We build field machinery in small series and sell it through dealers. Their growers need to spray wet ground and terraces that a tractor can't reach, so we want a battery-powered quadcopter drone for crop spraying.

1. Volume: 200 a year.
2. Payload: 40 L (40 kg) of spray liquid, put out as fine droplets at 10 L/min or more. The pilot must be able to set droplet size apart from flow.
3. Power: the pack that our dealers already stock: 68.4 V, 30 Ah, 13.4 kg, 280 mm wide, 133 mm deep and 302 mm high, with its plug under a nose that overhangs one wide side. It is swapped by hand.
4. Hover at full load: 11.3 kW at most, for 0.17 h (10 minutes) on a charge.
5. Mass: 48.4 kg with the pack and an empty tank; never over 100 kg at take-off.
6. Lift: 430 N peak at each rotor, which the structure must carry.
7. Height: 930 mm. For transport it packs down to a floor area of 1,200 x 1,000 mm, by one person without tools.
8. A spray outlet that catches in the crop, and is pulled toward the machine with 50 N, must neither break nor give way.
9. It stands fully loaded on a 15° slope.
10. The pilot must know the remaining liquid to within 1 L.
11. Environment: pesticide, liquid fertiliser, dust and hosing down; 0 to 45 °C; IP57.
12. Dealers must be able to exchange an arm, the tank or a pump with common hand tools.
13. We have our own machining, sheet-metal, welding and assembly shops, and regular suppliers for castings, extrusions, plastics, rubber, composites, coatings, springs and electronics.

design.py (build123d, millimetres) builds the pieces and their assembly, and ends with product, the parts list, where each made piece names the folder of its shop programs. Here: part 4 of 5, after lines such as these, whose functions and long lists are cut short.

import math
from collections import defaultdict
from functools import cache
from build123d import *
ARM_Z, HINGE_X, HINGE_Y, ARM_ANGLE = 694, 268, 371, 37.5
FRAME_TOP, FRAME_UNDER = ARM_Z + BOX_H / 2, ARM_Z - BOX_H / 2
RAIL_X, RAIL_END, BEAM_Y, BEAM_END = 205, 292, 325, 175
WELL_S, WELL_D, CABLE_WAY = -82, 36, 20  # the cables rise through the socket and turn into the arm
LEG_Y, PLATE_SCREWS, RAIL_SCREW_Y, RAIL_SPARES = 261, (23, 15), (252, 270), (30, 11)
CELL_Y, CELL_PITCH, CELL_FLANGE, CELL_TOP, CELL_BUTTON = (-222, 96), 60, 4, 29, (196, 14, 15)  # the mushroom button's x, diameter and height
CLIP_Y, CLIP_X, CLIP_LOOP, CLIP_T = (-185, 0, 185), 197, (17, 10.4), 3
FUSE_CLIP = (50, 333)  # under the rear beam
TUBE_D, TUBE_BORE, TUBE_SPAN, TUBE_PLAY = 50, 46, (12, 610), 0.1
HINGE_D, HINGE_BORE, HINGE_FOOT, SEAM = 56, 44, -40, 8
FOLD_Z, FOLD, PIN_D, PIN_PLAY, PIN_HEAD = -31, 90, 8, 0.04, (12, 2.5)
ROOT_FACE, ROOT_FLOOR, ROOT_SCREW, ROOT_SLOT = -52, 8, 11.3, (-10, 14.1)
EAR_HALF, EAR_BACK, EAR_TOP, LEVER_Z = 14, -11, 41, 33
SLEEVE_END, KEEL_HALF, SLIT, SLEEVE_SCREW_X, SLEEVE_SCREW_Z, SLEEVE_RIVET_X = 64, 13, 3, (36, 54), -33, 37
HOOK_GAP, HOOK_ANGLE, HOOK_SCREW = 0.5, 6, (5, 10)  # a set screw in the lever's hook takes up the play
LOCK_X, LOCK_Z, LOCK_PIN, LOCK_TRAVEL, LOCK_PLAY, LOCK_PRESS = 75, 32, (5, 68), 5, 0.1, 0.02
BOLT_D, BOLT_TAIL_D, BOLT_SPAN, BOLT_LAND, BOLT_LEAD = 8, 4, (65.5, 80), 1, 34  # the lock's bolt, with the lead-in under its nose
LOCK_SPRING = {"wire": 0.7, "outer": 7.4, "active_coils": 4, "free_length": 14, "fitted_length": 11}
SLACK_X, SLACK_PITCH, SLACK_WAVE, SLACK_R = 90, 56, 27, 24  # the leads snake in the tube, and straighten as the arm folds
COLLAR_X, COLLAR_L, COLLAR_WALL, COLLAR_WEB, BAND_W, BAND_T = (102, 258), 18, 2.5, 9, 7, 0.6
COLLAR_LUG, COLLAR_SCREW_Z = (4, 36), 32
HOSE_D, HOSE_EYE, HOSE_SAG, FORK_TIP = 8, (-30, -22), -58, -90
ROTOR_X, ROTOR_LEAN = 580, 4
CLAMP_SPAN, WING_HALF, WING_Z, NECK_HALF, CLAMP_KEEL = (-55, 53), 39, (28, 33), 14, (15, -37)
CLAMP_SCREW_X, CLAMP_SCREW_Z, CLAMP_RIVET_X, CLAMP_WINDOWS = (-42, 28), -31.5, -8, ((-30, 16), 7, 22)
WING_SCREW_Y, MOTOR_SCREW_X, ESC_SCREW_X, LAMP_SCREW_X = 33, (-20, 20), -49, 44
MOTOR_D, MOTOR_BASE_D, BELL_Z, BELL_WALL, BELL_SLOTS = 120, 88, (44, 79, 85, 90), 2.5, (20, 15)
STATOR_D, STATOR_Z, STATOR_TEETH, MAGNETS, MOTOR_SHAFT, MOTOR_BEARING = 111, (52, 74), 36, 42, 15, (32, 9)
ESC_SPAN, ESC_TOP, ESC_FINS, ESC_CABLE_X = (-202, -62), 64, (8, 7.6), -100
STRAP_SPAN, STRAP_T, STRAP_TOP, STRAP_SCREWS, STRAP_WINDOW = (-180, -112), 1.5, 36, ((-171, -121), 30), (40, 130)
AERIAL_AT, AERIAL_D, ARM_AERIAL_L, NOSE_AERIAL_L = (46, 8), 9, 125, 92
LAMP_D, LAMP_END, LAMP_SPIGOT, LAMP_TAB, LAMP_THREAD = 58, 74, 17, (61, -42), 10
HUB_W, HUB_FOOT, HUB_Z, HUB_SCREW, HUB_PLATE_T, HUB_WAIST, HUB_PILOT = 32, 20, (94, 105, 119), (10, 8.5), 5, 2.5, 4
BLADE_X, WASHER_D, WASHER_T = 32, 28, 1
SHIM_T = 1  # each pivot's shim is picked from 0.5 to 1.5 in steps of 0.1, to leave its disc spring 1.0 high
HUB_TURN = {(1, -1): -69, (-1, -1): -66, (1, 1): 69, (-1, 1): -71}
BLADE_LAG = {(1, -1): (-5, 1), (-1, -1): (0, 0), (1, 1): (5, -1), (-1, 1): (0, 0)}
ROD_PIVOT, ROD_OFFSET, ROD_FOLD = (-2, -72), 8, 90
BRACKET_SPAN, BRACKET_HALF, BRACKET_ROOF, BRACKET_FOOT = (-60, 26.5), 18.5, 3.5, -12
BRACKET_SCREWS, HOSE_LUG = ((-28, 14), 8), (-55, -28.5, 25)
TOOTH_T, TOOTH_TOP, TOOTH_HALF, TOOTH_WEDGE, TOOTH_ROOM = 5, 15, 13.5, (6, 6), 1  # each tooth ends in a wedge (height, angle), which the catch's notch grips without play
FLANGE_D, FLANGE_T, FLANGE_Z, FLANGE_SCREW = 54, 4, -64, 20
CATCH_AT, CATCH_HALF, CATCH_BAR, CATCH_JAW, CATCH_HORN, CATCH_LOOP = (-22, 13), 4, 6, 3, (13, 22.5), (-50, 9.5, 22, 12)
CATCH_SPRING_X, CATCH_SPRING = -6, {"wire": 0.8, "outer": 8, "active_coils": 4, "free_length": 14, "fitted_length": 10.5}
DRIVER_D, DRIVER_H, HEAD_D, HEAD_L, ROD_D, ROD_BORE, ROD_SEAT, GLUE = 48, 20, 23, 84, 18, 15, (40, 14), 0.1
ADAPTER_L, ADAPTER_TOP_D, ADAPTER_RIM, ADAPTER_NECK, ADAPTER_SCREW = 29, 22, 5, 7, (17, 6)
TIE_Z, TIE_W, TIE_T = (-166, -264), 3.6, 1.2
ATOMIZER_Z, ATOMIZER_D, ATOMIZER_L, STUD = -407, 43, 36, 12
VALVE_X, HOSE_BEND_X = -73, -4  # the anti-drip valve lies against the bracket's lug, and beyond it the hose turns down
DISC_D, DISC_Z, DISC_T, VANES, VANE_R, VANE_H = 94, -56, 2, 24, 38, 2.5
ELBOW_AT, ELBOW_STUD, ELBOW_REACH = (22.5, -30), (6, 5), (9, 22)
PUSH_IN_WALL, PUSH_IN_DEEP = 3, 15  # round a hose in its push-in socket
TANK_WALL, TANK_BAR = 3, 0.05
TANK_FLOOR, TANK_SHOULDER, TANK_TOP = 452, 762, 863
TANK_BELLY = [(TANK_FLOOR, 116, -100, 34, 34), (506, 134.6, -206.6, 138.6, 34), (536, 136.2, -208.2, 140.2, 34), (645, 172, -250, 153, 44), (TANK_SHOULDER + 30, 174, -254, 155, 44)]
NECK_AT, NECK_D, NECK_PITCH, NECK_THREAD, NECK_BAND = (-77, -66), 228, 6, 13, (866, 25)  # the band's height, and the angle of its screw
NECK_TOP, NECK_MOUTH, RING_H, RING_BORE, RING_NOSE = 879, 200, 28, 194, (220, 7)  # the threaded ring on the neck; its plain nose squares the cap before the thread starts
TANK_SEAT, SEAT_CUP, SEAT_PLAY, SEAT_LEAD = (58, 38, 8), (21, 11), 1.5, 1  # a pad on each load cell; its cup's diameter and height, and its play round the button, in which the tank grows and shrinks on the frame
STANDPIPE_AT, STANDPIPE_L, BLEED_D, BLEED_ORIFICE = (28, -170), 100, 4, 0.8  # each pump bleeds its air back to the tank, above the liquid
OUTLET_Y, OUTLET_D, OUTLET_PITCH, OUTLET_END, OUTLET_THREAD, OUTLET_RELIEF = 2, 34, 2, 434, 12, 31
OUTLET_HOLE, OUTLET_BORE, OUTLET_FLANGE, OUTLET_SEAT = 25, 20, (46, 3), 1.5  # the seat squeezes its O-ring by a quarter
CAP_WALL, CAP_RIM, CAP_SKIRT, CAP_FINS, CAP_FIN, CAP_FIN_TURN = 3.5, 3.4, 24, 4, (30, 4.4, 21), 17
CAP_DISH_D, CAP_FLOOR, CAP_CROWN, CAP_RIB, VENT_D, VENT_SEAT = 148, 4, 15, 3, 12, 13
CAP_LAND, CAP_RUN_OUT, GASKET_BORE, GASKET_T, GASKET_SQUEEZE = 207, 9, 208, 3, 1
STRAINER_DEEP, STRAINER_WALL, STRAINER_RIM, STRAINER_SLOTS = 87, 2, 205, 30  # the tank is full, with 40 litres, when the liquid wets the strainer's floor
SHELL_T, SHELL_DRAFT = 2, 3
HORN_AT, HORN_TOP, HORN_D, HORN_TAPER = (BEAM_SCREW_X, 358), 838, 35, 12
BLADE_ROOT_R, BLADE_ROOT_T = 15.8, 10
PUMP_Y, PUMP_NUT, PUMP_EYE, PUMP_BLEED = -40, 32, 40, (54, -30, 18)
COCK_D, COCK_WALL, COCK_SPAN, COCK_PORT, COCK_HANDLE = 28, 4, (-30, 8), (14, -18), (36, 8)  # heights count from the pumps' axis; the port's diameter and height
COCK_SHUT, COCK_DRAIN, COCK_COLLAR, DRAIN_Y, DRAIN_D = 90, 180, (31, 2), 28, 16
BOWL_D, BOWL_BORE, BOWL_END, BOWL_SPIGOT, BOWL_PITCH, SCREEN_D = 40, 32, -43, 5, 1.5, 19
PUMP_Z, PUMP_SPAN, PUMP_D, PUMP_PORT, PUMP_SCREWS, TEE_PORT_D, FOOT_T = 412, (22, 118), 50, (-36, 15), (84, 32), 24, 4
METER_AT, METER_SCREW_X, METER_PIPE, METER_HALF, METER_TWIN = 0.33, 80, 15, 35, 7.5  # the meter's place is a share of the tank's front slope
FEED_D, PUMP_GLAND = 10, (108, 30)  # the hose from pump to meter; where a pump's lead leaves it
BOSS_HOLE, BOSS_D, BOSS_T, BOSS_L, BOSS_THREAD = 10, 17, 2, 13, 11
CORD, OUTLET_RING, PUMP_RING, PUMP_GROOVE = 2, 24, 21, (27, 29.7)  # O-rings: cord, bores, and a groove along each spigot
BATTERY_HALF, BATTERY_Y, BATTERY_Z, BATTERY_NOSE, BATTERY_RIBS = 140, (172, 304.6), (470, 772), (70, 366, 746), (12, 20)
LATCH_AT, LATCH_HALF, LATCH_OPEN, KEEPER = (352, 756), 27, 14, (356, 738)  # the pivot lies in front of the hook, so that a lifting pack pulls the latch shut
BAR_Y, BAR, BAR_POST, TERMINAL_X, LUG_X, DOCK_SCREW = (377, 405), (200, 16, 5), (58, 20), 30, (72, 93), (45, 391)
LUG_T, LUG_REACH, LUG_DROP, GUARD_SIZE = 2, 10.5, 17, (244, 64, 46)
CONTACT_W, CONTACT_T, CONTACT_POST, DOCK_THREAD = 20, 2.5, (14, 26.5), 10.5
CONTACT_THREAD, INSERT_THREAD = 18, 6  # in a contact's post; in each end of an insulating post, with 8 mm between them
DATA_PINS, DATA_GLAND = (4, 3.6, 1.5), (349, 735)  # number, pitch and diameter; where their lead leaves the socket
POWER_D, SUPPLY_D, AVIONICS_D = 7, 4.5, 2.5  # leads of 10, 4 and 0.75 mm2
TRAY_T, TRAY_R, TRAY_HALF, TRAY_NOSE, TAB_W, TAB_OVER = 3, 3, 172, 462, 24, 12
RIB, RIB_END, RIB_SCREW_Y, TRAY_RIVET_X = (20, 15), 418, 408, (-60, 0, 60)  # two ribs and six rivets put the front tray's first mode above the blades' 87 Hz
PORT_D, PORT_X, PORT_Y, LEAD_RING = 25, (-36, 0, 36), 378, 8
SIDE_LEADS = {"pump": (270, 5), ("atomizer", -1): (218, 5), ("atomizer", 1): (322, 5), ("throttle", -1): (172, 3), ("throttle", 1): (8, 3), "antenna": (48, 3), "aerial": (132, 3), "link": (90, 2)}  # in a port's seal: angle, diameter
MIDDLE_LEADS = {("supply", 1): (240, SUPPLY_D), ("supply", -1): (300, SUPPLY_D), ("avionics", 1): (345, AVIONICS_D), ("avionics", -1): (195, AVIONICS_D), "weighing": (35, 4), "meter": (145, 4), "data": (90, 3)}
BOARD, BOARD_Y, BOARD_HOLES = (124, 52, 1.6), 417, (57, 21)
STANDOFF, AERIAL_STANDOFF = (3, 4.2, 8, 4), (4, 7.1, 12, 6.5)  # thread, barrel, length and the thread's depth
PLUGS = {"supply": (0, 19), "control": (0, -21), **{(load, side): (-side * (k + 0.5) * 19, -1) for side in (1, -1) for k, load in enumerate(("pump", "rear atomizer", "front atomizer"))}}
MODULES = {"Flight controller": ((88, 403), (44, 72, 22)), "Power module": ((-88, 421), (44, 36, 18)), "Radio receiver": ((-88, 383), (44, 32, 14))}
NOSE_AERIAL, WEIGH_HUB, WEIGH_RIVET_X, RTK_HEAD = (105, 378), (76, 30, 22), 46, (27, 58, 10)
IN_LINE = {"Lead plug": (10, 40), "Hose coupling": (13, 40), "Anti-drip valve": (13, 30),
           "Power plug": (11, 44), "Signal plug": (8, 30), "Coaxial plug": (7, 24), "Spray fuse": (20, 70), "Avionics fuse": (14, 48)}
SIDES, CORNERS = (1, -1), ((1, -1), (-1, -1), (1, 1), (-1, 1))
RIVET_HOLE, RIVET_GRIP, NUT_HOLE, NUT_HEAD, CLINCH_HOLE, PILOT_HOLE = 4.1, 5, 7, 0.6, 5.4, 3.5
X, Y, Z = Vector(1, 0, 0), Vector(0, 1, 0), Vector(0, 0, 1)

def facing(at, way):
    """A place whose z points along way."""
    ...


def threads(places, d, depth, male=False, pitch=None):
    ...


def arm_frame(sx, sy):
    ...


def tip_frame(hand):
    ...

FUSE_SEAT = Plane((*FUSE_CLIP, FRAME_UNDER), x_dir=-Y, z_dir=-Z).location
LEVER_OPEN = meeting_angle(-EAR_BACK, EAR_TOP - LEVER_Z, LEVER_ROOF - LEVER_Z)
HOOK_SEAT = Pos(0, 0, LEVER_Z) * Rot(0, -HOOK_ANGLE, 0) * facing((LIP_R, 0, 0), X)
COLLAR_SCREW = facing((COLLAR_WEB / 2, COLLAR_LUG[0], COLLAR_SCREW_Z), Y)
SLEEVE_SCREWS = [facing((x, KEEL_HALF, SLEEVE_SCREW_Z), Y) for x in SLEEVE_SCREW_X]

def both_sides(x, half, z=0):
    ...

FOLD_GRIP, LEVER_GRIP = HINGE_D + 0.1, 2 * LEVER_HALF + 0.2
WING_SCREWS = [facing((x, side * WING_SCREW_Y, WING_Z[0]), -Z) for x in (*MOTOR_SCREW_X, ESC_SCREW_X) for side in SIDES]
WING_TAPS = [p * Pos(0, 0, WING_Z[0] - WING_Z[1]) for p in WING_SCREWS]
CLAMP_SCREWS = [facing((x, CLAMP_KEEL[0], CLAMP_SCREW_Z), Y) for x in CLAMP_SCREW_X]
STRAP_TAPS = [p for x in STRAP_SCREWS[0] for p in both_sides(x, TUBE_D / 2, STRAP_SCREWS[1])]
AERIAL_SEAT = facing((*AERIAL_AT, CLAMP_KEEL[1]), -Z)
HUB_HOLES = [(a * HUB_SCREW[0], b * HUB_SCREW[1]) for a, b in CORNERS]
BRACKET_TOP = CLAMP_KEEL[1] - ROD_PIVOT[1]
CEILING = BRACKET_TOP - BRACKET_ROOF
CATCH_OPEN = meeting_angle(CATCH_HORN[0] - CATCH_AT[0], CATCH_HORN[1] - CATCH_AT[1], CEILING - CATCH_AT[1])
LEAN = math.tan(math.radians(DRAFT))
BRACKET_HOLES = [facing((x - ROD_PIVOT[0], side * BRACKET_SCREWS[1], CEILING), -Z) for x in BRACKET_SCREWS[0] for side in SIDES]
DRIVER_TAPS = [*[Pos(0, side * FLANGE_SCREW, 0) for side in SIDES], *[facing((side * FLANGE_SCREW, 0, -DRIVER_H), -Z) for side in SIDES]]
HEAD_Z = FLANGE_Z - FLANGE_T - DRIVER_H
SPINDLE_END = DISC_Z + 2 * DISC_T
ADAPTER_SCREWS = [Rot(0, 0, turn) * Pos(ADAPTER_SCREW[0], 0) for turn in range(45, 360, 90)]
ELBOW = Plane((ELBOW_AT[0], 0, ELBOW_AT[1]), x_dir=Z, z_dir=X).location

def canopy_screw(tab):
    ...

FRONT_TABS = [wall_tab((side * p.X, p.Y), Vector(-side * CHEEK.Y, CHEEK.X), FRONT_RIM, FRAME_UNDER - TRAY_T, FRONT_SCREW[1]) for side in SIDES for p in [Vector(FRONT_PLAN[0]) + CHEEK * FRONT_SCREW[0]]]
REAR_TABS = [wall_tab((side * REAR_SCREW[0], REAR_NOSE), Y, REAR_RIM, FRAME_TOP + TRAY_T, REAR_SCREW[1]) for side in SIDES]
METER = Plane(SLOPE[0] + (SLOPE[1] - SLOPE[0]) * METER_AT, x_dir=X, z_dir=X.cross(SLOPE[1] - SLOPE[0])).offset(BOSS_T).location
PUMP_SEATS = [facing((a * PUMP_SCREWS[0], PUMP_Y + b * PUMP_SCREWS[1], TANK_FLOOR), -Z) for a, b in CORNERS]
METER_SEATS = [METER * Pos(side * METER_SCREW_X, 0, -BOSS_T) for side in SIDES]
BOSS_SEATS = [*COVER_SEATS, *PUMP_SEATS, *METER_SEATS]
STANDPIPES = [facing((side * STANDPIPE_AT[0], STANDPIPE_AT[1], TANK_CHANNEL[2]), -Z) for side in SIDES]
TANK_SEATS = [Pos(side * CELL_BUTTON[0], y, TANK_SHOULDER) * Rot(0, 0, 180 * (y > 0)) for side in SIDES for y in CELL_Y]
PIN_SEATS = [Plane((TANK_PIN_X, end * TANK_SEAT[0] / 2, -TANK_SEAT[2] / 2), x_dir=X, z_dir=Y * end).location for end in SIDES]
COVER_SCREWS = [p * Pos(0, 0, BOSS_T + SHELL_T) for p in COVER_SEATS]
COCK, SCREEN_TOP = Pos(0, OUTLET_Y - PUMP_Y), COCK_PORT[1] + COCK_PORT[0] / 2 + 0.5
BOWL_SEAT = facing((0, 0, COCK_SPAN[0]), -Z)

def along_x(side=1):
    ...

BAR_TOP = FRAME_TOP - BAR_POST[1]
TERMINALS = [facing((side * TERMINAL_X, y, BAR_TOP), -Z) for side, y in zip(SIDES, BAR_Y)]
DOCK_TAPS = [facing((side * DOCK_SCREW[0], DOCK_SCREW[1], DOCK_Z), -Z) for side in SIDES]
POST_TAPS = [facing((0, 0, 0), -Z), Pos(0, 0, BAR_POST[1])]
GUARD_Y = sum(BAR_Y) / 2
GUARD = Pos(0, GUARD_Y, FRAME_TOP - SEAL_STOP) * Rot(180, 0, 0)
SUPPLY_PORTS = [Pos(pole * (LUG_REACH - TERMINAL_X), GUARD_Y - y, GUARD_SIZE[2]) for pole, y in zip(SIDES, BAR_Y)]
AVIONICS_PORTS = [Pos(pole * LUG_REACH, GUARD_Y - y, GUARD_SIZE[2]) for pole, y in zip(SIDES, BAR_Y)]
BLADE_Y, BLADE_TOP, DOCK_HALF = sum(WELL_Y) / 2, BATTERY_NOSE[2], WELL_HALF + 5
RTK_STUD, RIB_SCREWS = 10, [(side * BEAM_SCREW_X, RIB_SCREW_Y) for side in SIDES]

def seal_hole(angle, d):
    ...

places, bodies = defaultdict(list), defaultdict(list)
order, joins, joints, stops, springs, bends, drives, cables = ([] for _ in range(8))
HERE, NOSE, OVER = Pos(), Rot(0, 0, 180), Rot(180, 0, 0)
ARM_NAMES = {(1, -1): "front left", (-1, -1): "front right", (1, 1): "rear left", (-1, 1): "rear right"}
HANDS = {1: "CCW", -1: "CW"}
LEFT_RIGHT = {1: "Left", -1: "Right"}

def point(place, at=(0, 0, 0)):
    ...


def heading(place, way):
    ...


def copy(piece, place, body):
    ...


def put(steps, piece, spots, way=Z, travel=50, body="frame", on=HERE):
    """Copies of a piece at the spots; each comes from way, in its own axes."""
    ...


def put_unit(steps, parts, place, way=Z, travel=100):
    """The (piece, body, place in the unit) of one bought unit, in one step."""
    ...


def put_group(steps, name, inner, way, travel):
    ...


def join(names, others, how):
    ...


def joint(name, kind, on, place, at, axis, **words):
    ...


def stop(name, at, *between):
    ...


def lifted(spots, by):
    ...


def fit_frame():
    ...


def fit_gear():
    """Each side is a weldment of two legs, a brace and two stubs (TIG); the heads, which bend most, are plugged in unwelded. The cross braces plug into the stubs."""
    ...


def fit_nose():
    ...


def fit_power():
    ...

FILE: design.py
def fit_rod(steps, name, pivot):
    """The atomizer is screwed to its adapter, and the rod glued up with epoxy."""
    rod, spin, inner, disc_steps = f"{name} rod", f"{name} atomizer", [], []
    axis = pivot * Pos(ROD_OFFSET, 0)
    driver, nozzle = axis * Pos(0, 0, FLANGE_Z - FLANGE_T), axis * Pos(0, 0, ATOMIZER_Z)
    adapter = put(inner, "Atomizer adapter", [nozzle], body=rod)
    motor = put_unit(inner, [("Atomizer motor", rod, HERE), ("Atomizer rotor", spin, HERE)], nozzle, -Z)
    put(inner, "Screw M3x12", lifted(ADAPTER_SCREWS, ADAPTER_SCREW[1]), travel=35, body=rod, on=nozzle)
    put(inner, "Hose elbow", [ELBOW], travel=15, body=rod, on=nozzle)
    tube = put(inner, "Rod", [axis], body=rod)
    head = put(inner, "Rod head", [axis * Pos(0, 0, HEAD_Z)], body=rod)
    join(head + adapter, tube, "glue")
    for piece, z, tied in zip(("Head tie", "Rod tie"), TIE_Z, (head, tube)):
        inner.append({"put": [tie := copy(piece, axis * Pos(0, 0, z), rod)], "in_place": "tied"})
        join([tie], tied, "tie")
    join(put(disc_steps, "Atomizer disc", [nozzle], body=spin), put(disc_steps, "Atomizer hood", [nozzle], body=spin), "weld")  # ultrasonic
    put_group(inner, f"{name} disc", disc_steps, heading(nozzle, -Z), 40)
    put(inner, "Screw M3x8", [facing((0, 0, DISC_Z), -Z)], body=spin, on=nozzle)
    put(inner, "Atomizer driver", [driver], body=rod)
    knuckle = put(inner, "Rod knuckle", [pivot], body=rod)
    put(inner, "Screw M4x12", lifted(DRIVER_TAPS, FLANGE_T), travel=20, body=rod, on=driver)
    put_group(steps, rod, inner, heading(pivot, -Z), 60)
    joint(spin, "hinge", rod, nozzle, (0, 0, 0), -Z)
    drives.append({"joint": spin, "by": motor, "rated": 0.2, "peak": 0.35, "speed": 84000})
    return knuckle, tube


def fit_propeller(steps, corner, tip):
    """The motor and its controller come as one set, with the phases soldered and potted."""
    name, hand, angle = ARM_NAMES[corner], corner[0] * corner[1], HUB_TURN[corner]
    arm, rotor, hub, hub_steps = f"{name} arm", f"{name} rotor", tip * Rot(0, 0, angle), []
    bearings = [("Motor bearing", arm, Pos(0, 0, z)) for z in (WING_Z[1] + 4, BELL_Z[1] - MOTOR_BEARING[1])]
    motor = put_unit(steps, [("Motor stator", arm, HERE), ("Motor bell", rotor, Rot(0, 0, angle)), ("Motor base", arm, HERE), *bearings, ("Motor controller", arm, HERE)], tip)
    put(steps, "Cap screw M5x12", WING_SCREWS, body=arm, on=tip)
    posts = [hub * Rot(0, 0, turn) * Pos(BLADE_X, 0) for turn in (0, 180)]
    join(put(hub_steps, "Propeller hub", [hub], body=rotor), put(hub_steps, "Blade pin", posts, -Z, body=rotor), "press")
    put_group(steps, f"{name} hub", hub_steps, heading(tip, Z), 50)
    for k, (pivot, lag) in enumerate(zip(lifted(posts, HUB_Z[1]), BLADE_LAG[corner]), 1):
        body, blade_steps, root = f"{name} blade {k}", [], pivot * Rot(0, 0, lag) * Pos(0, 0, WASHER_T)
        washer = put(steps, "Friction washer", [pivot], body=rotor)
        blade = put(blade_steps, f"{HANDS[hand]} blade", lifted([root], BLADE_ROOT_T / 2), body=body)
        join(put(blade_steps, "Blade bush", [root], body=body), blade, "press")
        put_group(steps, body, blade_steps, heading(tip, Z), 50)
        put(steps, "Friction washer", lifted([pivot], WASHER_T + BLADE_ROOT_T), body=rotor)
        put(steps, "Spring shim", lifted([pivot], 2 * WASHER_T + BLADE_ROOT_T), body=rotor)
        put(steps, "Disc spring", lifted([pivot], 2 * WASHER_T + BLADE_ROOT_T + SHIM_T), body=rotor)
        joint(body, "hinge", rotor, pivot, (0, 0, WASHER_T + BLADE_ROOT_T / 2), Z, range=[-90 - lag, 90 - lag], holds_by=washer + blade)
    put(steps, "Hub plate", lifted([hub], HUB_Z[2]), body=rotor)
    put(steps, "Cap screw M5x40", [Pos(*at, HUB_Z[2] + HUB_PLATE_T) for at in HUB_HOLES], body=rotor, on=hub)
    put(steps, "Lock nut M8", lifted(posts, HUB_Z[2] + HUB_PLATE_T), body=rotor)
    joint(rotor, "hinge", arm, tip, (0, 0, BELL_Z[0]), Z)
    drives.append({"joint": rotor, "by": motor[:2], "rated": 13, "peak": 26, "speed": 15600})


def stowed(corner):
    """The joints' values that lay an arm's blades and rod along it."""
    name, across_arm, lag = ARM_NAMES[corner], math.copysign(90, HUB_TURN[corner]), BLADE_LAG[corner]
    return {f"{name} rotor": across_arm - HUB_TURN[corner], f"{name} blade 1": across_arm - lag[0], f"{name} blade 2": -across_arm - lag[1], f"{name} rod": ROD_FOLD}


def fit_arm(corner):
    name, hand, frame, steps = ARM_NAMES[corner], corner[0] * corner[1], arm_frame(*corner), []
    arm, lever, lock, rod, catch = (f"{name} {part}" for part in ("arm", "lever", "lock", "rod", "catch"))
    tip = frame * tip_frame(hand)
    pivot = tip * Pos(ROD_PIVOT[0], 0, ROD_PIVOT[1])

    def add_to_arm(piece, spots, way=Z, travel=50, on=frame):
        return put(steps, piece, spots, way, travel, arm, on)

    sleeve = add_to_arm("Hinge sleeve", [HERE])
    join(add_to_arm("Hinge bush", both_sides(0, KEEL_HALF, FOLD_Z)), sleeve, "press")
    tube = add_to_arm(f"{HANDS[hand]} arm tube", [HERE], X, 70)
    add_to_arm("Cap screw M4x25", SLEEVE_SCREWS)
    add_to_arm("Blind rivet", both_sides(SLEEVE_RIVET_X, HINGE_D / 2))
    for piece, x in zip(("Hose collar", "Rod fork"), COLLAR_X):
        spot = Rot(hand * ROTOR_LEAN, 0, 0) * Pos(x, 0)
        collar = add_to_arm(piece, [spot], X, TUBE_SPAN[1] - x + 10)
        join(tube + add_to_arm("Ear clamp", [spot * Pos(COLLAR_WEB + 0.5, 0)], X, TUBE_SPAN[1] - x), collar, "clamp")
        add_to_arm("Screw M3x12", [spot * COLLAR_SCREW], travel=20)
        add_to_arm("Lock nut M3", [spot * COLLAR_SCREW * OVER * Pos(0, 0, 2 * COLLAR_LUG[0])], travel=20)
    join(sleeve + add_to_arm("Motor clamp", [tip], X, 100, HERE), tube, "clamp")
    add_to_arm("Cap screw M4x25", CLAMP_SCREWS, on=tip)
    add_to_arm("Blind rivet", both_sides(CLAMP_RIVET_X, HINGE_D / 2), on=tip)
    fit_propeller(steps, corner, tip)
    add_to_arm("Controller strap", [HERE], -Z, 80, tip)
    add_to_arm("Screw M4x8", lifted(STRAP_TAPS, STRAP_T), on=tip)
    add_to_arm("Lamp", [HERE], X, on=tip)
    add_to_arm("Screw M4x12", both_sides(LAMP_SCREW_X, HINGE_D / 2), on=tip)
    if corner[1] < 0:
        add_to_arm("Arm aerial", [AERIAL_SEAT], on=tip)
    bracket = add_to_arm("Rod bracket", [HERE], -Z, on=pivot)
    add_to_arm("Screw M4x12", BRACKET_HOLES, on=pivot)
    seat = (CATCH_SPRING_X, 0, TOOTH_TOP + CATCH_BAR)
    spring = add_to_arm("Catch spring", [Pos(*seat)], -Z, on=pivot)
    pawl = put(steps, "Rod catch", [pivot], -Z, body=catch)

    def bolt_through(x, z):
        cheek = BRACKET_HALF - (BRACKET_TOP - z - 4) * LEAN
        add_to_arm("Cap screw M5x45", [facing((x, -cheek, z), -Y)], on=pivot)
        add_to_arm("Lock nut M5", [facing((x, cheek, z), Y)], on=pivot)

    bolt_through(*CATCH_AT)
    knuckle, rod_tube = fit_rod(steps, name, pivot)
    bolt_through(0, 0)
    put_group(order, arm, steps, heading(frame, X), 40)

    steps, bolt_ends = [], (BOLT_SPAN[1], BOLT_SPAN[1] + LOCK_SPRING["fitted_length"])
    hook = put(steps, "Arm lever", [frame], body=lever)
    lock_spring = put(steps, "Lock spring", [facing((bolt_ends[0], 0, LOCK_Z), X)], -Z, 30, lever, frame)
    bolt = put(steps, "Lock bolt", [Pos(0, 0, LOCK_Z)], -X, 35, lock, frame)
    handle = put(steps, "Lock pin", [facing((LOCK_X, 0, LOCK_Z), Y)], travel=60, body=lock, on=frame)
    join(handle, bolt, "press")
    order.extend([{"group": lever, "steps": steps}, {"put": [f"@{lever}"], "path": [tuple(Vector(heading(frame, X)) * (LOCK_TRAVEL + 1)), (0, 0, 40)]}])
    for piece, grip, z in (("Fold pin", FOLD_GRIP, FOLD_Z), ("Lever pin", LEVER_GRIP, LEVER_Z)):
        head, end = both_sides(0, grip / 2, z)
        put(order, piece, [head], travel=grip + 4, on=frame)
        put(order, "Screw M5x8", [end], travel=15, on=frame)
    hook_screw = put(order, "Set screw M5x10", lifted([HOOK_SEAT], HOOK_SCREW[1]), travel=25, body=lever, on=frame)

    unlocked = {lock: LOCK_TRAVEL}
    joint(arm, "hinge", "frame", frame, (0, 0, FOLD_Z), Y, range=[0, FOLD], after={**stowed(corner), **unlocked, lever: LEVER_OPEN}, holds_by=hook_screw + sleeve)
    joint(lever, "hinge", "frame", frame, (0, 0, LEVER_Z), -Y, range=[0, LEVER_OPEN], after=unlocked, holds_by=bolt + sleeve)
    joint(lock, "slide", lever, frame, (LOCK_X, 0, LOCK_Z), X, range=[0, LOCK_TRAVEL])
    joint(rod, "hinge", arm, pivot, (0, 0, 0), Y, range=[0, ROD_FOLD], after={catch: CATCH_OPEN}, holds_by=pawl + knuckle)
    joint(catch, "hinge", arm, pivot, (CATCH_AT[0], 0, CATCH_AT[1]), -Y, range=[0, CATCH_OPEN])
    number = CORNERS.index(corner) + 1
    stop(arm, FOLD, tube, [f"Arm cradle-{number}"])
    bends.extend([f"Cradle buffer-{2 * number - k}", *tube] for k in (0, 1))
    stop(lever, LEVER_OPEN, hook, [f"Hinge root-{number}"])
    stop(lock, LOCK_TRAVEL, handle, hook)
    stop(rod, ROD_FOLD, rod_tube, collar)
    stop(catch, CATCH_OPEN, pawl, bracket)
    springs.append({"copy": spring[0], "from": [catch, point(pivot, seat)], "to": [arm, point(pivot, (CATCH_SPRING_X, 0, CEILING))]})
    springs.append({"copy": lock_spring[0], "from": [lock, point(frame, (bolt_ends[0], 0, LOCK_Z))], "to": [lever, point(frame, (bolt_ends[1], 0, LOCK_Z))]})


def fit_tank():
    steps, sump = [], Pos(0, PUMP_Y, PUMP_Z)
    tank = put(steps, "Tank", [HERE])
    ring = put(steps, "Neck ring", [Pos(*NECK_AT, NECK_TOP)])
    join(ring + put(steps, "Outlet fitting", [Pos(0, OUTLET_Y, OUTLET_END)], -Z), tank, "weld")
    join(put(steps, "Neck band", [Pos(*NECK_AT, NECK_BAND[0]) * Rot(0, 0, NECK_BAND[1])]), tank, "clamp")
    join(put(steps, "Tank boss", BOSS_SEATS, travel=20) + put(steps, "Standpipe", STANDPIPES, travel=STANDPIPE_L + 10), tank, "weld")
    join(seats := put(steps, "Tank seat", TANK_SEATS, -Z, 20), tank, "weld")
    put(steps, "Outlet ring", [Pos(0, OUTLET_Y, OUTLET_END + OUTLET_SEAT / 2)], -Z)
    tee, cock, _ = put_unit(steps, [("Filter tee", "frame", HERE), ("Tank cock", "tank cock", COCK), ("Filter bowl", "frame", HERE)], sump, -Z)
    joint("tank cock", "hinge", "frame", sump * COCK, (0, 0, COCK_PORT[1]), Z, range=[0, COCK_DRAIN], holds_by=[tee, cock])  # its seals' friction keeps it
    for side in SIDES:
        name = f"{LEFT_RIGHT[side].lower()} pump"
        put(steps, "Pump ring", lifted([sump * along_x(side)], sum(PUMP_GROOVE) / 2), travel=10)
        pump = put_unit(steps, [(f"{LEFT_RIGHT[side]} pump", "frame", HERE), ("Pump impeller", name, along_x(side))], sump, X * side)
        joint(name, "hinge", "frame", sump, (side * PUMP_EYE, 0, 0), X * side)
        drives.append({"joint": name, "by": pump, "rated": 0.08, "peak": 0.16, "speed": 54000})
    put(steps, "Flow meter", [METER])
    put(steps, "Screw M5x12", lifted(PUMP_SEATS + METER_SEATS, BOSS_T + FOOT_T))
    put(steps, "Pump cover", [HERE], -Z, 160)
    put(steps, "Screw M5x12", COVER_SCREWS)
    put_group(order, "tank", steps, Z, 460)
    for k, (seat, spot) in enumerate(zip(seats, TANK_SEATS), 1):
        join([seat], [f"Load cell-{k}"], "rests")
        join(put(order, "Tank pin", PIN_SEATS[:1], travel=TANK_SEAT[0] + 10, on=spot), [seat], "snap")
    join(put(order, "Strainer", [Pos(*NECK_AT, NECK_TOP + RING_H - STRAINER_WALL)], travel=STRAINER_DEEP + 10), ring, "rests")
    steps, seat = [], Pos(*NECK_AT, NECK_TOP + RING_H + GASKET_T - GASKET_SQUEEZE) * Rot(0, 0, CAP_FIN_TURN)
    cap = put(steps, "Filler cap", [seat], body="cap")
    join(put(steps, "Cap gasket", lifted([seat], -GASKET_T), -Z, body="cap"), cap, "press")
    join(put(steps, "Cap vent", lifted([seat], VENT_SEAT), body="cap"), cap, "snap")
    put_group(order, "filler cap", steps, Z, 50)
    joint("cap", "screw", "frame", seat, (0, 0, 0), Z, pitch=NECK_PITCH, range=[0, 360 * NECK_THREAD / NECK_PITCH], comes_out=True)


def fit_covers():
    for piece, turn, tabs in (("Front canopy", NOSE, FRONT_TABS), ("Rear canopy", HERE, REAR_TABS)):
        put(order, piece, [turn], travel=220)
        put(order, "Screw M4x8", map(canopy_screw, tabs), on=turn)
    pack, latch = (put(order, piece, [HERE], travel=340, body=body) for piece, body in (("Battery", "battery"), ("Battery latch", "latch")))
    order[-1]["turn"] = {"at": (0, *LATCH_AT), "axis": (1, 0, 0), "angle": LATCH_OPEN}  # it swings over its keeper and clicks
    joint("battery", "slide", "frame", HERE, (0, sum(BATTERY_Y) / 2, ARM_Z), Z, range=[0, 340], comes_out=True, after={"latch": LATCH_OPEN}, holds_by="hand")  # a hand carries it on its way; at home it stands on the socket and the latch keeps it
    joint("latch", "hinge", "battery", HERE, (0, *LATCH_AT), X, range=[0, LATCH_OPEN], holds_by=pack + latch)  # the pack's own spring shuts its latch


RED, DARK, CLEAR_HOSE = "#7a2228 rubber", "black rubber", "clear"
BOARD_TOP = FRAME_UNDER - TRAY_T + STANDOFF[2] + BOARD[2]
LANE_Z = (FRAME_UNDER - 14, FRAME_UNDER - 30)  # inside the legs: the arms' plugs, and the leads that pass under them
BUNDLE = Vector(CLIP_X + CLIP_LOOP[0], 0, FRAME_UNDER - NUT_HEAD - CLIP_LOOP[1])


def route(body, place, *corners):
    return [corner if isinstance(corner, str) else (body, Vector(point(place, corner))) for corner in corners]

def cable(d, finish, corners, radius=None):
    """Straight runs between corners, which are rounded to the radius or as far as the runs allow. A name between two corners is a fitting in the middle of that run."""
    for k, fitting in enumerate(corners):
        if isinstance(fitting, str):
            (body, a), (_, b) = corners[k - 1], corners[k + 1]
            middle, half = (a + b) / 2, (b - a).normalized() * IN_LINE[fitting][1] / 2
            order.append({"put": [copy(fitting, facing(middle, -half), body)], "from": (0, 0, -1), "travel": 50})
            cable(d, finish, [*corners[:k], (body, middle - half)], radius)
            return cable(d, finish, [(body, middle + half), *corners[k + 1 :]], radius)
    ways = [b - a for (_, a), (_, b) in zip(corners, corners[1:])]
    wants = [0, *[(radius or 5 * d) * math.tan(math.radians(a.get_angle(b)) / 2) for a, b in zip(ways, ways[1:])], 0]
    through = [(*corners[0], ways[0])]
    for k, (body, at) in enumerate(corners[1:-1]):
        reach = min(wants[k + 1], *[max(way.length / 2, way.length - other) for way, other in ((ways[k], wants[k]), (ways[k + 1], wants[k + 2]))])
        through += [(body, at - ways[k].normalized() * reach, ways[k]), (body, at + ways[k + 1].normalized() * reach, ways[k + 1])]
    through.append((*corners[-1], ways[-1]))
    apart = [stop for k, stop in enumerate(through) if k == 0 or (stop[1] - through[k - 1][1]).length > 0.5]
    cables.append({"d": d, "finish": finish, "through": [[body, [round(v, 2) for v in at], [round(v, 4) for v in way.normalized()]] for body, at, way in apart]})


def along_rail(side, way, across, up):
    """Under a rail through its clips, toward the nose (way -1) or the tail."""
    return route("frame", HERE, *[(side * (BUNDLE.X + across), end * way * (CLIP_Y[2] + 20), BUNDLE.Z + up) for end in (-1, 1)])


def by_leg(side, end, x, z, *fitting):
    """A lane inside a leg, from the rail's last clip outward, with a plug where a hand reaches it."""
    return route("frame", HERE, (side * x, end * (LEG_Y - 31), z), *fitting, (side * x, end * (LEG_Y + 31), z))


def fore_and_aft(side, across, up, x):
    """The whole length of the frame, from tail to nose."""
    return by_leg(side, 1, x, LANE_Z[1])[::-1] + along_rail(side, -1, across, up) + by_leg(side, -1, x, LANE_Z[1])


def into_arm(corner, back, y, z, low, lane):
    """Up a socket's well, through the hinge, and snaking along the tube in its lane."""
    arm, frame = f"{ARM_NAMES[corner]} arm", arm_frame(*corner)
    waves = [(SLACK_X + k * SLACK_PITCH, lane, SLACK_WAVE * (-1) ** k) for k in range(5)]
    return [*route("frame", frame, (WELL_S - back, y, low - ARM_Z), (WELL_S - back, y, z), (ROOT_FACE + 16, y, z)),
            *route(arm, frame, (SLACK_X - SLACK_PITCH / 2 - 6, lane, -5), *waves, (SLACK_X + 4.7 * SLACK_PITCH, lane, -10))]


def from_box(start, port, lead, arch, low):
    """From a plug or module in the box, over and down through its hole in a port's seal."""
    x, y, _ = seal_hole(*(SIDE_LEADS if PORT_X[port] else MIDDLE_LEADS)[lead])
    return route("frame", NOSE, start, (*start[:2], arch), *[(PORT_X[port] + x, PORT_Y + y, z) for z in (arch, low)])


def plug(name, aside=0):
    return PLUGS[name][0] + aside, BOARD_Y + PLUGS[name][1], BOARD_TOP


def socket_on(module, x, y):
    at, size = MODULES[module]
    return at[0] + x, at[1] + y, FRAME_UNDER + size[2]


def from_lug(port, low):
    """From a lug's barrel straight down through the guard."""
    x, y, _ = point(GUARD * port)
    return route("frame", HERE, (x, y, BAR_TOP - BAR[2] - LUG_DROP), (x, y, low))


def past_cover(sx, sy, angle, d, low):
    """Up between the pump cover's corner and the tank's, so that the cover comes off with everything connected."""
    top, half, front, rear, corner = TANK_BELLY[2]
    way, slope = Vector(math.cos(math.radians(angle)), math.sin(math.radians(angle))) * (corner + d / 2 + 0.5), math.tan(math.radians(SHELL_DRAFT))
    x, y = half - corner + way.X, abs(rear if sy > 0 else front) - corner + way.Y
    return route("frame", HERE, *[(sx * (x - (top - z) * slope), sy * (y - (top - z) * slope), z) for z in (low, top + 2 * (d - 4))])


def fit_arm_cables(corner):
    (sx, sy), name, frame = corner, ARM_NAMES[corner], arm_frame(*corner)
    arm, rod, rolled = f"{name} arm", f"{name} rod", frame * Rot(sx * sy * ROTOR_LEAN, 0, 0)
    tip = frame * tip_frame(sx * sy)
    pivot = tip * Pos(ROD_PIVOT[0], 0, ROD_PIVOT[1])
    axis = pivot * Pos(ROD_OFFSET, 0)

    def to_controller(x, lane, z=-10):
        return route(arm, tip, (ESC_CABLE_X + x, lane, z), (ESC_CABLE_X + x, lane, TUBE_D / 2))

    def from_nose(start, lead, arch, fitting, up, x, low):
        """Out of the box to the foot of this corner's well, with a plug on the way."""
        aft = by_leg(sx, -1, x, LANE_Z[1])[::-1] + along_rail(sx, 1, 0, up) + by_leg(sx, 1, x, LANE_Z[0], fitting)
        return from_box(start, 1 - sx, (lead, sy), arch, low) + (aft if sy > 0 else [fitting])

    for pole, y, finish in zip(SIDES, BAR_Y, (RED, DARK)):
        low, lane = 621 - 13 * sy + (5 + sy) * pole, 6.4 * pole * sx * sy
        lead = from_lug(Pos(sx * (LUG_X[sy < 0] + LUG_REACH), GUARD_Y - y), low)
        if sy < 0:
            lead += route("frame", HERE, (sx * (RAIL_X - 26 + 4 * pole), RAIL_END + 4, 624), (sx * (RAIL_X - 11 + 4 * pole), LEG_Y - 22, 625))
            lead += along_rail(sx, -1, 3.7 * pole, 3.6) + by_leg(sx, -1, RAIL_X - 9 + 6.5 * pole, LANE_Z[0], "Power plug")
        else:
            lead += ["Power plug"]
        cable(POWER_D, finish, lead + into_arm(corner, 9, 4 * pole * sx * sy, 3, low if sy > 0 else LANE_Z[0] - 6, lane) + to_controller(3, lane), SLACK_R)
    lead = from_nose(socket_on("Flight controller", -12, 16 * sx + 8 * sy), "throttle", 699 + 4 * sx + 2 * sy, "Signal plug", -1.3, RAIL_X - 13, 638 - 5 * (sy + 1))
    cable(3, DARK, lead + into_arm(corner, 2, -5.2, -4, 638, -11.6) + route(arm, tip, (ESC_CABLE_X - 60, 0, 6)) + to_controller(-10, 0, 6), SLACK_R)
    # The atomizer's lead runs through the arm, out past the lamp, and in a loop that lets the rod fold.
    driver_z = FLANGE_Z - FLANGE_T - DRIVER_H + 3
    lead = from_nose(plug((f"{name.split()[0]} atomizer", sx)), "atomizer", 712 - 4 * sy, "Lead plug", -6, RAIL_X - 3, 626 - 3 * (sy + 1)) + into_arm(corner, 3, 0, -5, 626 if sy < 0 else 638, 0)
    lead += route(arm, tip, (ESC_SPAN[1], 0, -9), (LAMP_TAB[0], 0, -9), (LAMP_TAB[0], 0, -66), (100, 0, -84), (150, 0, -88))
    cable(5, DARK, lead + route(rod, axis, (148, 0, -46), (116, 0, -66), "Lead plug", (46, 0, driver_z), (DRIVER_D / 2, 0, driver_z)), SLACK_R)
    if sy < 0:
        link = from_box(socket_on("Radio receiver", 16, 6 * sx), 1 - sx, "link", 694 + 2 * sx, 616) + ["Coaxial plug"] + into_arm(corner, 2, 5.3, -4.3, 616, 11.2)
        cable(2, DARK, link + route(arm, tip, (0, AERIAL_AT[1], -12), *[(*AERIAL_AT, z) for z in (-12, -26, CLAMP_KEEL[1] + 6)]), SLACK_R)
    for y in (-7, 0, 7):
        cable(6, DARK, route(arm, tip, (ESC_SPAN[1], y, WING_Z[1] + 5), (-MOTOR_BASE_D / 2 + 0.5, y, WING_Z[1] + 5)))
    cable(4, DARK, route(arm, tip, (ESC_CABLE_X + 15, 0, TUBE_D / 2), (ESC_CABLE_X + 15, 0, 0), (CLAMP_SPAN[1] - LAMP_SPIGOT, 0, 0)))
    cable(4, DARK, route(rod, axis, (0, 0, HEAD_Z), (0, 0, ATOMIZER_Z - 1)))

    # The front hoses rise in the tank's channel and leave over the cover's rim; the rear ones run aft inside the cover.
    outlet, reach, elbow = sx * (PUMP_EYE + sy * METER_TWIN), METER_HALF + 25 + 4 * sy, ELBOW * Pos(ELBOW_REACH[1], 0, ELBOW_REACH[0])
    hose = route("frame", METER, (outlet, METER_HALF - PUSH_IN_DEEP, METER_PIPE), (outlet, METER_HALF + 4, METER_PIPE), (outlet, reach, METER_PIPE))
    if sy < 0:
        hose += route("frame", HERE, (outlet, -186, 534), (sx * 56, -246, 558), "Hose coupling", (sx * 215, -335, 594))
    else:
        hose += route("frame", METER, (sx * 114, reach, METER_PIPE + 4)) + route("frame", HERE, (sx * 123, -100, 443), (sx * 123, 70, 443))
        hose += past_cover(sx, sy, 46, HOSE_D, 480) + route("frame", HERE, (sx * 166, 152, 580), "Hose coupling", (sx * 280, 235, 616))
    hose += route(arm, rolled, (38, HOSE_EYE[0], -54), (COLLAR_X[0] - 22, *HOSE_EYE), (COLLAR_X[0] + 26, *HOSE_EYE), (COLLAR_X[1] - 36, 0, HOSE_SAG), (COLLAR_X[1] + 40, 0, HOSE_SAG), (380, -30, -54))
    hose += route(arm, pivot, (2 * VALVE_X - HOSE_BEND_X, *HOSE_LUG[1:]), "Anti-drip valve", (HOSE_BEND_X, *HOSE_LUG[1:]))
    hose += route(rod, axis, (27, -28, -50), (30, -20, -104), *[((d + HOSE_D) / 2, 0, z + 24 * end) for d, z in zip((HEAD_D, ROD_D), TIE_Z) for end in SIDES])
    cable(HOSE_D, CLEAR_HOSE, hose + route(rod, axis * Pos(0, 0, ATOMIZER_Z) * elbow, (44, 0, 0), (-PUSH_IN_DEEP, 0, 0)), 170)


def fit_cables():
    for corner in CORNERS:
        fit_arm_cables(corner)
    for pole, supply, avionics, finish in zip(SIDES, SUPPLY_PORTS, AVIONICS_PORTS, (RED, DARK)):
        y = FUSE_CLIP[1] + CLIP_LOOP[0] + 8 * (1 - pole)
        lead = from_lug(supply, BUNDLE.Z) + route("frame", HERE, (15 - 15 * pole, y, BUNDLE.Z), *["Spray fuse"] * (pole > 0), (2 * FUSE_CLIP[0] + 40, y, BUNDLE.Z))
        lead += fore_and_aft(1, 5.4 * pole, -3.2, RAIL_X - 21 + 3 * pole)
        cable(SUPPLY_D, finish, lead + from_box(plug("supply", 3.6 * pole), 1, ("supply", pole), 706, 610)[::-1])
        lead = from_lug(avionics, 638) + route("frame", HERE, (-20, 354 - 12 * pole, 638), *["Avionics fuse"] * (pole > 0), (50 - RAIL_X, 342 - 12 * pole, 638))
        lead += fore_and_aft(-1, 6.2 * pole, -2.2, RAIL_X - 19 + 2 * pole)
        cable(AVIONICS_D, finish, lead + from_box(socket_on("Power module", 12, 6 * pole), 1, ("avionics", pole), 718 + 2 * pole, 610)[::-1])
    join(put(order, "Cable clip", lifted([FUSE_SEAT], NUT_HEAD), Y, 30), ["Spray fuse-1"], "clamp")
    put(order, "Screw M5x16", lifted([FUSE_SEAT], NUT_HEAD + CLIP_T))
    data = route("frame", HERE, (-DOCK_HALF - 5, *DATA_GLAND), *[(-TRAY_HALF - 12, DATA_GLAND[0], z) for z in (DATA_GLAND[1], LANE_Z[0])]) + fore_and_aft(-1, -4.4, -5, RAIL_X - 26)
    cable(3, DARK, data + from_box(socket_on("Flight controller", 12, 8), 1, "data", 714, 604)[::-1], 9)
    for side in SIDES:
        port, x, under = 1 - side, side * (RAIL_X + 9), FRAME_UNDER - TRAY_T
        feed = route("frame", Pos(side * PUMP_EYE, PUMP_Y + PUMP_PORT[0], PUMP_Z + PUMP_PORT[1]), (0, PUSH_IN_DEEP, 0), (0, -2, 0), (0, -12, 0))
        cable(FEED_D, CLEAR_HOSE, feed + route("frame", METER, (side * PUMP_EYE, -METER_HALF - 2, METER_PIPE), (side * PUMP_EYE, PUSH_IN_DEEP - METER_HALF, METER_PIPE)))
        bleed = route("frame", Pos(side * PUMP_BLEED[0], PUMP_Y + PUMP_BLEED[1], PUMP_Z + PUMP_BLEED[2]), (0, PUSH_IN_DEEP, 0), (0, -47, 0), (0, -50, 70))
        cable(BLEED_D, CLEAR_HOSE, bleed + route("frame", STANDPIPES[side < 0], (0, 0, 70), (0, 0, BOSS_T)))
        cable(5, DARK, from_box(plug(("pump", side)), port, "pump", 724, 590) + route("frame", HERE, "Lead plug", (side * 126, -226, 570)) + past_cover(side, -1, 63, 5, 476)[::-1]
              + route("frame", HERE, (side * PUMP_GLAND[0], -110, PUMP_Z), (side * PUMP_GLAND[0], PUMP_Y - PUMP_GLAND[1], PUMP_Z)))
        inside, z, hub = side * (RAIL_X - 19), FRAME_TOP + 12, side * WEIGH_HUB[0] / 2
        cable(4, DARK, route("frame", HERE, (x, CELL_Y[1] - 23, z), (x, CELL_Y[1] - 45, z), (x, 0, FRAME_TOP + 2), (x, CELL_Y[0] + 110, FRAME_TOP + 2), (inside, CELL_Y[0] + 50, z), (inside, -RAIL_END, z), (side * 110, 5 - BEAM_Y, z), (hub, 5 - BEAM_Y, z)))
        cable(4, DARK, route("frame", HERE, (x - side * 18, CELL_Y[0] - 23, z), (x - side * 18, -RAIL_END - 6, z), (side * 110, -BEAM_Y - 5, z), (hub, -BEAM_Y - 5, z)))
        cable(3, DARK, from_box(socket_on("Flight controller", 0, 8 * side), port, "antenna", 716 + 3 * side, 622) + route("frame", NOSE, *[(-side * HORN_AT[0], HORN_AT[1], z) for z in (622, under - RIB[1])]))
        cable(3, DARK, from_box(socket_on("Radio receiver", 6, 6 * side), port, "aerial", 704 + 3 * side, under - 19) + route("frame", NOSE, (-side * (NOSE_AERIAL[0] - 5), NOSE_AERIAL[1], under - 19)))
    cable(4, DARK, from_box(socket_on("Flight controller", 12, -24), 1, "weighing", 722, 636) + route("frame", HERE, (0, -RAIL_END + 6, 636), (0, -RAIL_END + 6, FRAME_TOP + 12), (0, WEIGH_HUB[1] / 2 - BEAM_Y, FRAME_TOP + 12)))
    cable(4, DARK, from_box(socket_on("Flight controller", 12, -8), 1, "meter", 726, 548) + route("frame", HERE, "Signal plug", (172, -224, 568), (146, -199, 562)) + past_cover(1, -1, 30, 4, 494)[::-1]
          + route("frame", METER, (118, 42, 2), (100, 4, METER_PIPE), (PUMP_EYE + 19, 4, METER_PIPE)))
    for d, start, end, arch in ((4, plug("control"), socket_on("Flight controller", 0, 24), 702), (3, socket_on("Power module", -8, 6), socket_on("Flight controller", 12, 24), 720),
                                (3, socket_on("Radio receiver", -10, 0), socket_on("Flight controller", 0, -24), 710)):
        cable(d, DARK, route("frame", NOSE, start, (*start[:2], arch), (*end[:2], arch), end))


# ======== The pieces ========
ALU, SHEET, NYLON = "aluminium 6061-T6", "aluminium 5052-H32", "PA6-GF30"
BLACK, PLASTIC, STEEL, YELLOW, CARBON = "#1c1c1e paint", "#1a1a1b plastic", "stainless steel", "#f2d202 plastic", "#262626 plastic"
ANODISED, NATURAL = "#1c1c1e anodised aluminium", "#efefee plastic"
LEADS = {"Power": POWER_D, "Supply": SUPPLY_D, "Avionics": AVIONICS_D}
STANDARDS = {"Screw": "ISO7380", "Cap screw": "ISO4762", "Tapping screw": "TAPPING", "Set screw": "ISO4026"}  # stainless; every machine screw takes threadlocker
MOTOR = "drive set: brushless outrunner motor 111 x 22, 60 rpm/V, 68 V, 7 kW peak, IP68, wired to its potted field-oriented controller, 80 A, 150 A peak, isolated PWM input"
ATOMIZER = "atomizer motor with feed spout, brushless, 68 V 300 W, 14000 rpm"
PUMP = "impeller pump with brushless motor and driver, 68 V 100 W, 6.5 L/min, 5 V PWM input, IP67, push-in sockets for 10 mm tube and a 4 mm bleed line"
FILTER = "suction filter tee, 50 mesh, with a three-way shut-off and drain valve, union nut 34 x 2"
DOCK = "blade socket for the flight battery, 100 V 200 A, 500 A peak, with four data pins, its contacts moulded in"
PACK = "lithium flight battery 18S 68.4 V 30 Ah with electronic switch, protection board, thermistors, current gauge and CAN data"


def made(name, material, finish, **words):
    return name, {"folder": name.lower().replace(" ", "_"), "material": material, "finish": finish, **words}


def bought(name, sold_as, material=None, finish=STEEL, grams=None, **words):
    return name, {"bought": sold_as, "finish": finish, **({"material": material, "grams": grams} if material else {}), **words}


def pieces():
    screws = [name for name in places if name.rpartition(" ")[0] in STANDARDS]
    return dict([
        *[made(name, ALU, BLACK) for name in ("Leg", "Side brace", "Brace stub")],
        *[made(name, ALU, ANODISED) for name in ("Left rail", "Right rail", "Front beam", "Rear beam", "Corner socket", "Leg head", "Skid", "Skid tee",
                                                 "Hinge root", "Hinge sleeve", "Arm lever", "Motor clamp", "Propeller hub", "Hub plate", "Rod head", "Atomizer adapter", "Tray rib")],
        made("Cross brace", "aluminium 6061-T4", ANODISED),
        *[made(name, SHEET, ANODISED) for name in ("Front tray", "Rear tray", "Controller strap")],
        *[made(name, "stainless steel 303", STEEL) for name in ("Lever pin", "Lock pin", "Lock bolt")],
        made("Blade pin", "stainless steel 316", STEEL),  # from cold-drawn bar
        made("Fold pin", "alloy steel 42CrMo4", "nickel"),
        *[made(name, "stainless steel 304", STEEL) for name in ("Lock spring", "Catch spring")],
        *[made(name, NYLON, PLASTIC) for name in ("Battery guide", "Hose collar", "Rod fork", "Rod bracket", "Rod knuckle", "Rod catch")],
        made("Arm cradle", NYLON, "#4b4f55 plastic"),
        *[made(name, "acetal (POM)", PLASTIC) for name in ("Tank buffer", "Battery pad", "Atomizer disc", "Atomizer hood")],
        made("Foot", "rubber EPDM", "black rubber"),
        *[made(name, "foam", "black rubber") for name in ("Cap gasket", "Lid seal", "Guard seal", "Socket seal")],  # closed-cell EPDM
        made("Tank", "HDPE", NATURAL),
        made("Tank seat", "HDPE", PLASTIC),
        made("Outlet fitting", "HDPE", NATURAL, threads=threads([Pos(0, 0, OUTLET_THREAD)], OUTLET_D, OUTLET_THREAD - 1, True, OUTLET_PITCH)),
        made("Neck ring", "HDPE", NATURAL, threads=threads([Pos(0, 0, RING_H - RING_NOSE[1])], NECK_D, NECK_THREAD, True, NECK_PITCH)),
        made("Filler cap", "PP", PLASTIC, threads=threads([Pos(0, 0, -CAP_RUN_OUT)], NECK_D, NECK_THREAD, False, NECK_PITCH)),
        made("Strainer", "PP", "white plastic"),
        *[made(name, "ABS", finish) for name, finish in (("Front canopy", YELLOW), ("Rear canopy", YELLOW), ("Pump cover", PLASTIC), ("Electronics lid", PLASTIC), ("Busbar guard", PLASTIC))],
        made("Busbar", "copper", "tin"),
        made("Hub board", "FR4", "green plastic"),
        *[bought(name, f"{STANDARDS[kind]} {size}") for name in screws for kind, _, size in [name.rpartition(" ")]],
        *[bought(f"Lock nut M{d}", f"ISO10511 M{d}") for d in (3, 5, 8)],
        bought("Clinch nut M4", "CLINCH M4"),
        bought("Outlet ring", f"ORING {OUTLET_RING}x{CORD}", finish="black rubber"),  # FKM, like the pumps' rings
        bought("Pump ring", f"ORING {PUMP_RING}x{CORD}", finish="black rubber"),
        *[bought(f"Standoff M{d}x{length}", f"stainless closed-end clinch standoff M{d} x {length}", "stainless steel", STEEL, grams, threads=threads([Pos(0, 0, length)], d, depth))
          for (d, _, length, depth), grams in ((STANDOFF, 0.7), (AERIAL_STANDOFF, 3.1))],
        bought("Sealing screw M5x8", "sealing button head screw M5 x 8, with a ring under its head", "stainless steel 304", STEEL, 2.1, threads=threads([HERE], 5, 8, True)),
        bought("Disc spring", "stainless disc spring 25 x 12.2 x 0.7, 1.6 high when free", "stainless spring steel 301", STEEL, 2.05),
        bought("Rivet nut M5", "blind rivet nut M5, reduced head, sheet 0.5-3, steel", "zinc steel", "zinc steel", 1.64, threads=threads([Pos(0, 0, -6.4)], 5, 5.5)),
        bought("Blind rivet", "stainless blind rivet 4 x 10, dome, grip 4.5 to 6.5", "stainless steel 304", STEEL, 1.6, set=True),
        bought("Hinge bush", "flanged plain bush 8 x 10 x 9.5, flange 15, PTFE on a bronze back", "bronze", "brass", 2.9),
        bought("Blade bush", "plain bush 12 x 14 x 10, PTFE on a stainless back", "stainless steel 316", STEEL, 3.1),
        bought("Cable liner", "flanged nylon bush 18.5 x 20 x 24", "PA6", PLASTIC, 1.4),
        bought("Canopy seat", "self-adhesive EPDM foam tape 12 x 6, cut to 24", "foam", "black rubber", 0.3),
        *[bought(f"{name} cable seal", f"slit multi-cable sealing grommet for a 25 mm hole, {len(leads)} cables", "rubber EPDM", "black rubber", 4, flexible=True) for name, leads in (("Side", SIDE_LEADS), ("Middle", MIDDLE_LEADS))],
        *[bought(f"{name} grommet", f"slit sealing grommet for a 12 mm hole and a {d} mm cable", "rubber EPDM", "black rubber", 1, flexible=True) for name, d in LEADS.items()],
        bought("Cradle buffer", "rubber tube 6 x 3, cut to 22", "rubber EPDM", "black rubber", 0.55),
        bought("Cable clip", "nylon cable clamp for an 18 mm bundle, 12 wide", "pa6", PLASTIC, 1.78),
        *[bought(f"{name} lug", f"right-angle cable lug {area} mm2, M5", "copper, tinned", "tin", grams) for name, area, grams in (("Power", 10, 7), ("Supply", 4, 5), ("Avionics", 0.75, 3))],
        bought("Spray fuse", "sealed in-line fuse holder with a 40 A 125 V DC fuse", "PA6", PLASTIC, 35),
        bought("Avionics fuse", "sealed in-line fuse holder with a 3 A 125 V DC fuse", "PA6", PLASTIC, 12),
        bought("Lead plug", "keyed in-line plug and socket, 2 + 2 poles, 100 V 15 A, IP67", "PA6", PLASTIC, 9),
        bought("Power plug", "shrouded in-line bullet plug and socket, 1 pole, 100 V 150 A, IP67", "PA6", PLASTIC, 14),
        bought("Signal plug", "keyed in-line plug and socket, 4 poles, 30 V 2 A, IP67", "PA6", PLASTIC, 4),
        bought("Coaxial plug", "in-line coaxial plug and socket, 50 ohm, IP67", "brass", "brass", 5),
        bought("Hose elbow", "push-in elbow for 8 mm tube, M6 stud with its seal", "stainless steel 316", STEEL, 14, threads=threads([HERE], *ELBOW_STUD, True)),
        *[bought(name, "nylon cable tie 3.6 x 150", "PA6", PLASTIC, 0.5, flexible=True) for name in ("Head tie", "Rod tie")],
        bought("Neck band", "worm-drive band clamp 228, 7 x 0.6, stainless", "stainless steel 304", STEEL, 30),
        bought("Hose coupling", "push-in straight coupling for 8 mm tube", "acetal (POM)", PLASTIC, 7),
        bought("Anti-drip valve", "in-line check valve for 8 mm tube, opens at 0.2 bar", "acetal (POM)", PLASTIC, 6),
        bought("Insulating post", "insulating standoff 20 high, polyester, with a blind M5 insert in each end", "PBT-GF30", "red plastic", 7, threads=threads(POST_TAPS, 5, INSERT_THREAD)),
        bought("Spacer", "round spacer 4.3 x 7 x 28, aluminium", "aluminium", "aluminium", 1.8),
        bought("Seal stop", "round spacer 4.3 x 7 x 2, aluminium", "aluminium", "aluminium", 0.13),
        bought("Ear clamp", "stepless ear clamp 56, 7 x 0.6, stainless", "stainless steel 304", STEEL, 6),
        bought("Friction washer", "acetal friction washer 12.4 x 28 x 1", "acetal (POM)", PLASTIC, 0.7),
        bought("Spring shim", "stainless shim washer 12.4 x 28 x 1, from a set of 0.5 to 1.5 in steps of 0.1", "stainless steel 304", STEEL, 3.9),
        bought("Tank boss", "spin-weld tank boss with a blind M5 insert", "HDPE", NATURAL, 3, threads=threads([Pos(0, 0, BOSS_T)], 5, BOSS_THREAD)),
        bought("Standpipe", "spin-weld tank standpipe, 100 long, with a push-in socket for 4 mm tube", "HDPE", NATURAL, 7),
        bought("Tank pin", "detent pin 4 x 58 with ring, stainless, 7 kN double shear", "stainless steel 304", STEEL, 8.5),
        bought("Cap vent", "push-in breather vent 12 mm", "PP", "white plastic", 2),
        bought("Box vent", "push-in pressure vent 12 mm with an ePTFE membrane, IP67", "PA6", PLASTIC, 2),
        *[bought(f"{hand} arm tube", "carbon tube 50 x 46 x 598, cut and drilled", "carbon epoxy", CARBON, 270) for hand in HANDS.values()],
        *[bought(f"{hand} blade", f"carbon folding propeller blade 48 x 17.5 inch, {hand}", "carbon epoxy", "#45423e plastic", 190) for hand in HANDS.values()],
        bought("Rod", "carbon tube 18 x 15 x 260", "carbon epoxy", CARBON, 32),
        bought("Motor base", MOTOR, "aluminium", BLACK, 190, threads=threads(WING_TAPS[:4], 5, 9)),
        bought("Motor stator", MOTOR, "electrical steel and copper", "copper", 900),
        bought("Motor bearing", MOTOR, "bearing steel", STEEL, 30),
        bought("Motor bell", MOTOR, "aluminium", BLACK, 500, threads=threads([Pos(*at, BELL_Z[3]) for at in HUB_HOLES], 5, 9)),
        bought("Motor controller", MOTOR, "aluminium", BLACK, 380, threads=[*threads(WING_TAPS[4:], 5, 9), *threads(STRAP_TAPS, 4, 9)]),
        bought("Lamp", "LED navigation lamp 5 V 2 W", "PC", "#e4e6e8 plastic", 45, threads=threads(both_sides(LAMP_SCREW_X, TUBE_D / 2), 4, LAMP_THREAD)),
        *[bought(f"{name} aerial", f"whip aerial 2.4 GHz, {length} long, with M4 stud", "TPE", PLASTIC, grams, threads=threads([HERE], 4, 6, True)) for name, length, grams in (("Arm", ARM_AERIAL_L, 14), ("Nose", NOSE_AERIAL_L, 10))],
        bought("Atomizer motor", ATOMIZER, "aluminium", "#3a3b3d paint", 105, threads=[*threads(ADAPTER_SCREWS, 3, 7), *threads([ELBOW], ELBOW_STUD[0], ELBOW_STUD[1] + 1)]),
        bought("Atomizer rotor", ATOMIZER, "stainless steel", STEEL, 60, threads=threads([facing((0, 0, SPINDLE_END), -Z)], 3, 7)),
        bought("Atomizer driver", "atomizer speed controller 68 V 8 A, 5 V PWM input, potted", "aluminium", "#55575a paint", 55, threads=threads(DRIVER_TAPS, 4, 9.5)),
        bought("Load cell", "weighing module 50 kg with a mushroom button, 5 V bridge", "aluminium", BLACK, 110),
        bought("Weighing hub", "weighing hub, 4 channels, 12 V 1 W, CAN", "ABS", PLASTIC, 70),
        bought("Filter tee", FILTER, "PP", PLASTIC, 105, threads=[*threads([COCK * Pos(0, 0, OUTLET_END - PUMP_Z + OUTLET_THREAD)], OUTLET_D, OUTLET_THREAD - 1, False, OUTLET_PITCH),
                                                                  *threads([BOWL_SEAT], BOWL_BORE, BOWL_SPIGOT, False, BOWL_PITCH)]),
        bought("Tank cock", FILTER, "PP", PLASTIC, 16),
        bought("Filter bowl", FILTER, "PP", PLASTIC, 14, threads=threads([BOWL_SEAT], BOWL_BORE, BOWL_SPIGOT, True, BOWL_PITCH)),
        *[bought(f"{side} pump", PUMP, "PPS-GF40", PLASTIC, 270) for side in LEFT_RIGHT.values()],
        bought("Pump impeller", PUMP, "PPS-GF40", "white plastic", 70),
        bought("Flow meter", "ultrasonic flow meter, two channels, 12 V 1 W, CAN, push-in sockets for 10 and 8 mm tube", "PP", PLASTIC, 130),
        bought("Battery", PACK, "lithium cells in a PC-ABS case", "#77736f plastic", 13370),
        bought("Battery latch", PACK, "PC-ABS", "#77736f plastic", 30),
        bought("Battery socket", DOCK, "PBT-GF30", PLASTIC, 110, threads=threads(DOCK_TAPS, 5, DOCK_THREAD)),
        *[bought(name, DOCK, "copper", "brass", 60, threads=threads([terminal], 6, CONTACT_THREAD)) for name, terminal in zip(("Plus contact", "Minus contact"), TERMINALS)],
        bought("Flight controller", "flight controller with inertial unit, barometer and RTK receiver, 12 V 5 W", "aluminium", "aluminium", 95),
        bought("Power module", "power module 30-90 V to 12 V 3 A", "aluminium", BLACK, 50),
        bought("Radio receiver", "radio receiver and data link 2.4 GHz, 12 V 3 W, with a pilot's radio that has a guarded stop button", "ABS", PLASTIC, 30),
        bought("RTK antenna", "helical RTK antenna on a stalk, 5 V", "ABS", PLASTIC, 45, threads=threads([HERE], RTK_STUD, TRAY_T + RIB[1], True)),
    ])


def copies(piece, shape):
    return [place * shape for place in places[piece]]


def flows():
    """From the vented tank through the cock and the filter and out of each pump, or through the cock to the drain."""
    tank = {"of": "water", "bar": TANK_BAR, "in": (0, OUTLET_Y, TANK_FLOOR + 20), "shut": {"tank cock": COCK_SHUT}}
    return [*[{**tank, "out": (side * PUMP_EYE, PUMP_Y + PUMP_PORT[0] + 3, PUMP_Z + PUMP_PORT[1]), "open": {"tank cock": 0}, "bore": 6} for side in SIDES],
            {**tank, "out": (0, OUTLET_Y + DRAIN_Y, PUMP_Z + BOWL_END + 3), "open": {"tank cock": COCK_DRAIN}, "bore": 10}]


def show():
    def every(part, value):
        return {f"{name} {part}": value for name in ARM_NAMES.values()}

    stow = {joint: value for corner in CORNERS for joint, value in stowed(corner).items()}
    spin = {f"{name} rotor": 1440 * sx * sy + stow[f"{name} rotor"] for (sx, sy), name in ARM_NAMES.items()}
    return [{"move": {**spin, **every("atomizer", 3600), "left pump": 2880, "right pump": 2880}, "seconds": 3, "steady": True},
            {"move": {**{joint: value for joint, value in stow.items() if "blade" in joint}, **every("catch", CATCH_OPEN)}, "seconds": 0.8},
            {"move": {**every("rod", ROD_FOLD), **every("lock", LOCK_TRAVEL)}, "seconds": 0.8},
            {"move": {**every("catch", 0), **every("lever", LEVER_OPEN)}, "seconds": 0.4},
            {"move": every("arm", FOLD), "seconds": 1.4}]


if __name__ == "__main__":
    fit_frame()
    fit_gear()
    fit_nose()
    fit_power()
    for corner in CORNERS:
        fit_arm(corner)
    fit_tank()
    fit_covers()
    fit_cables()
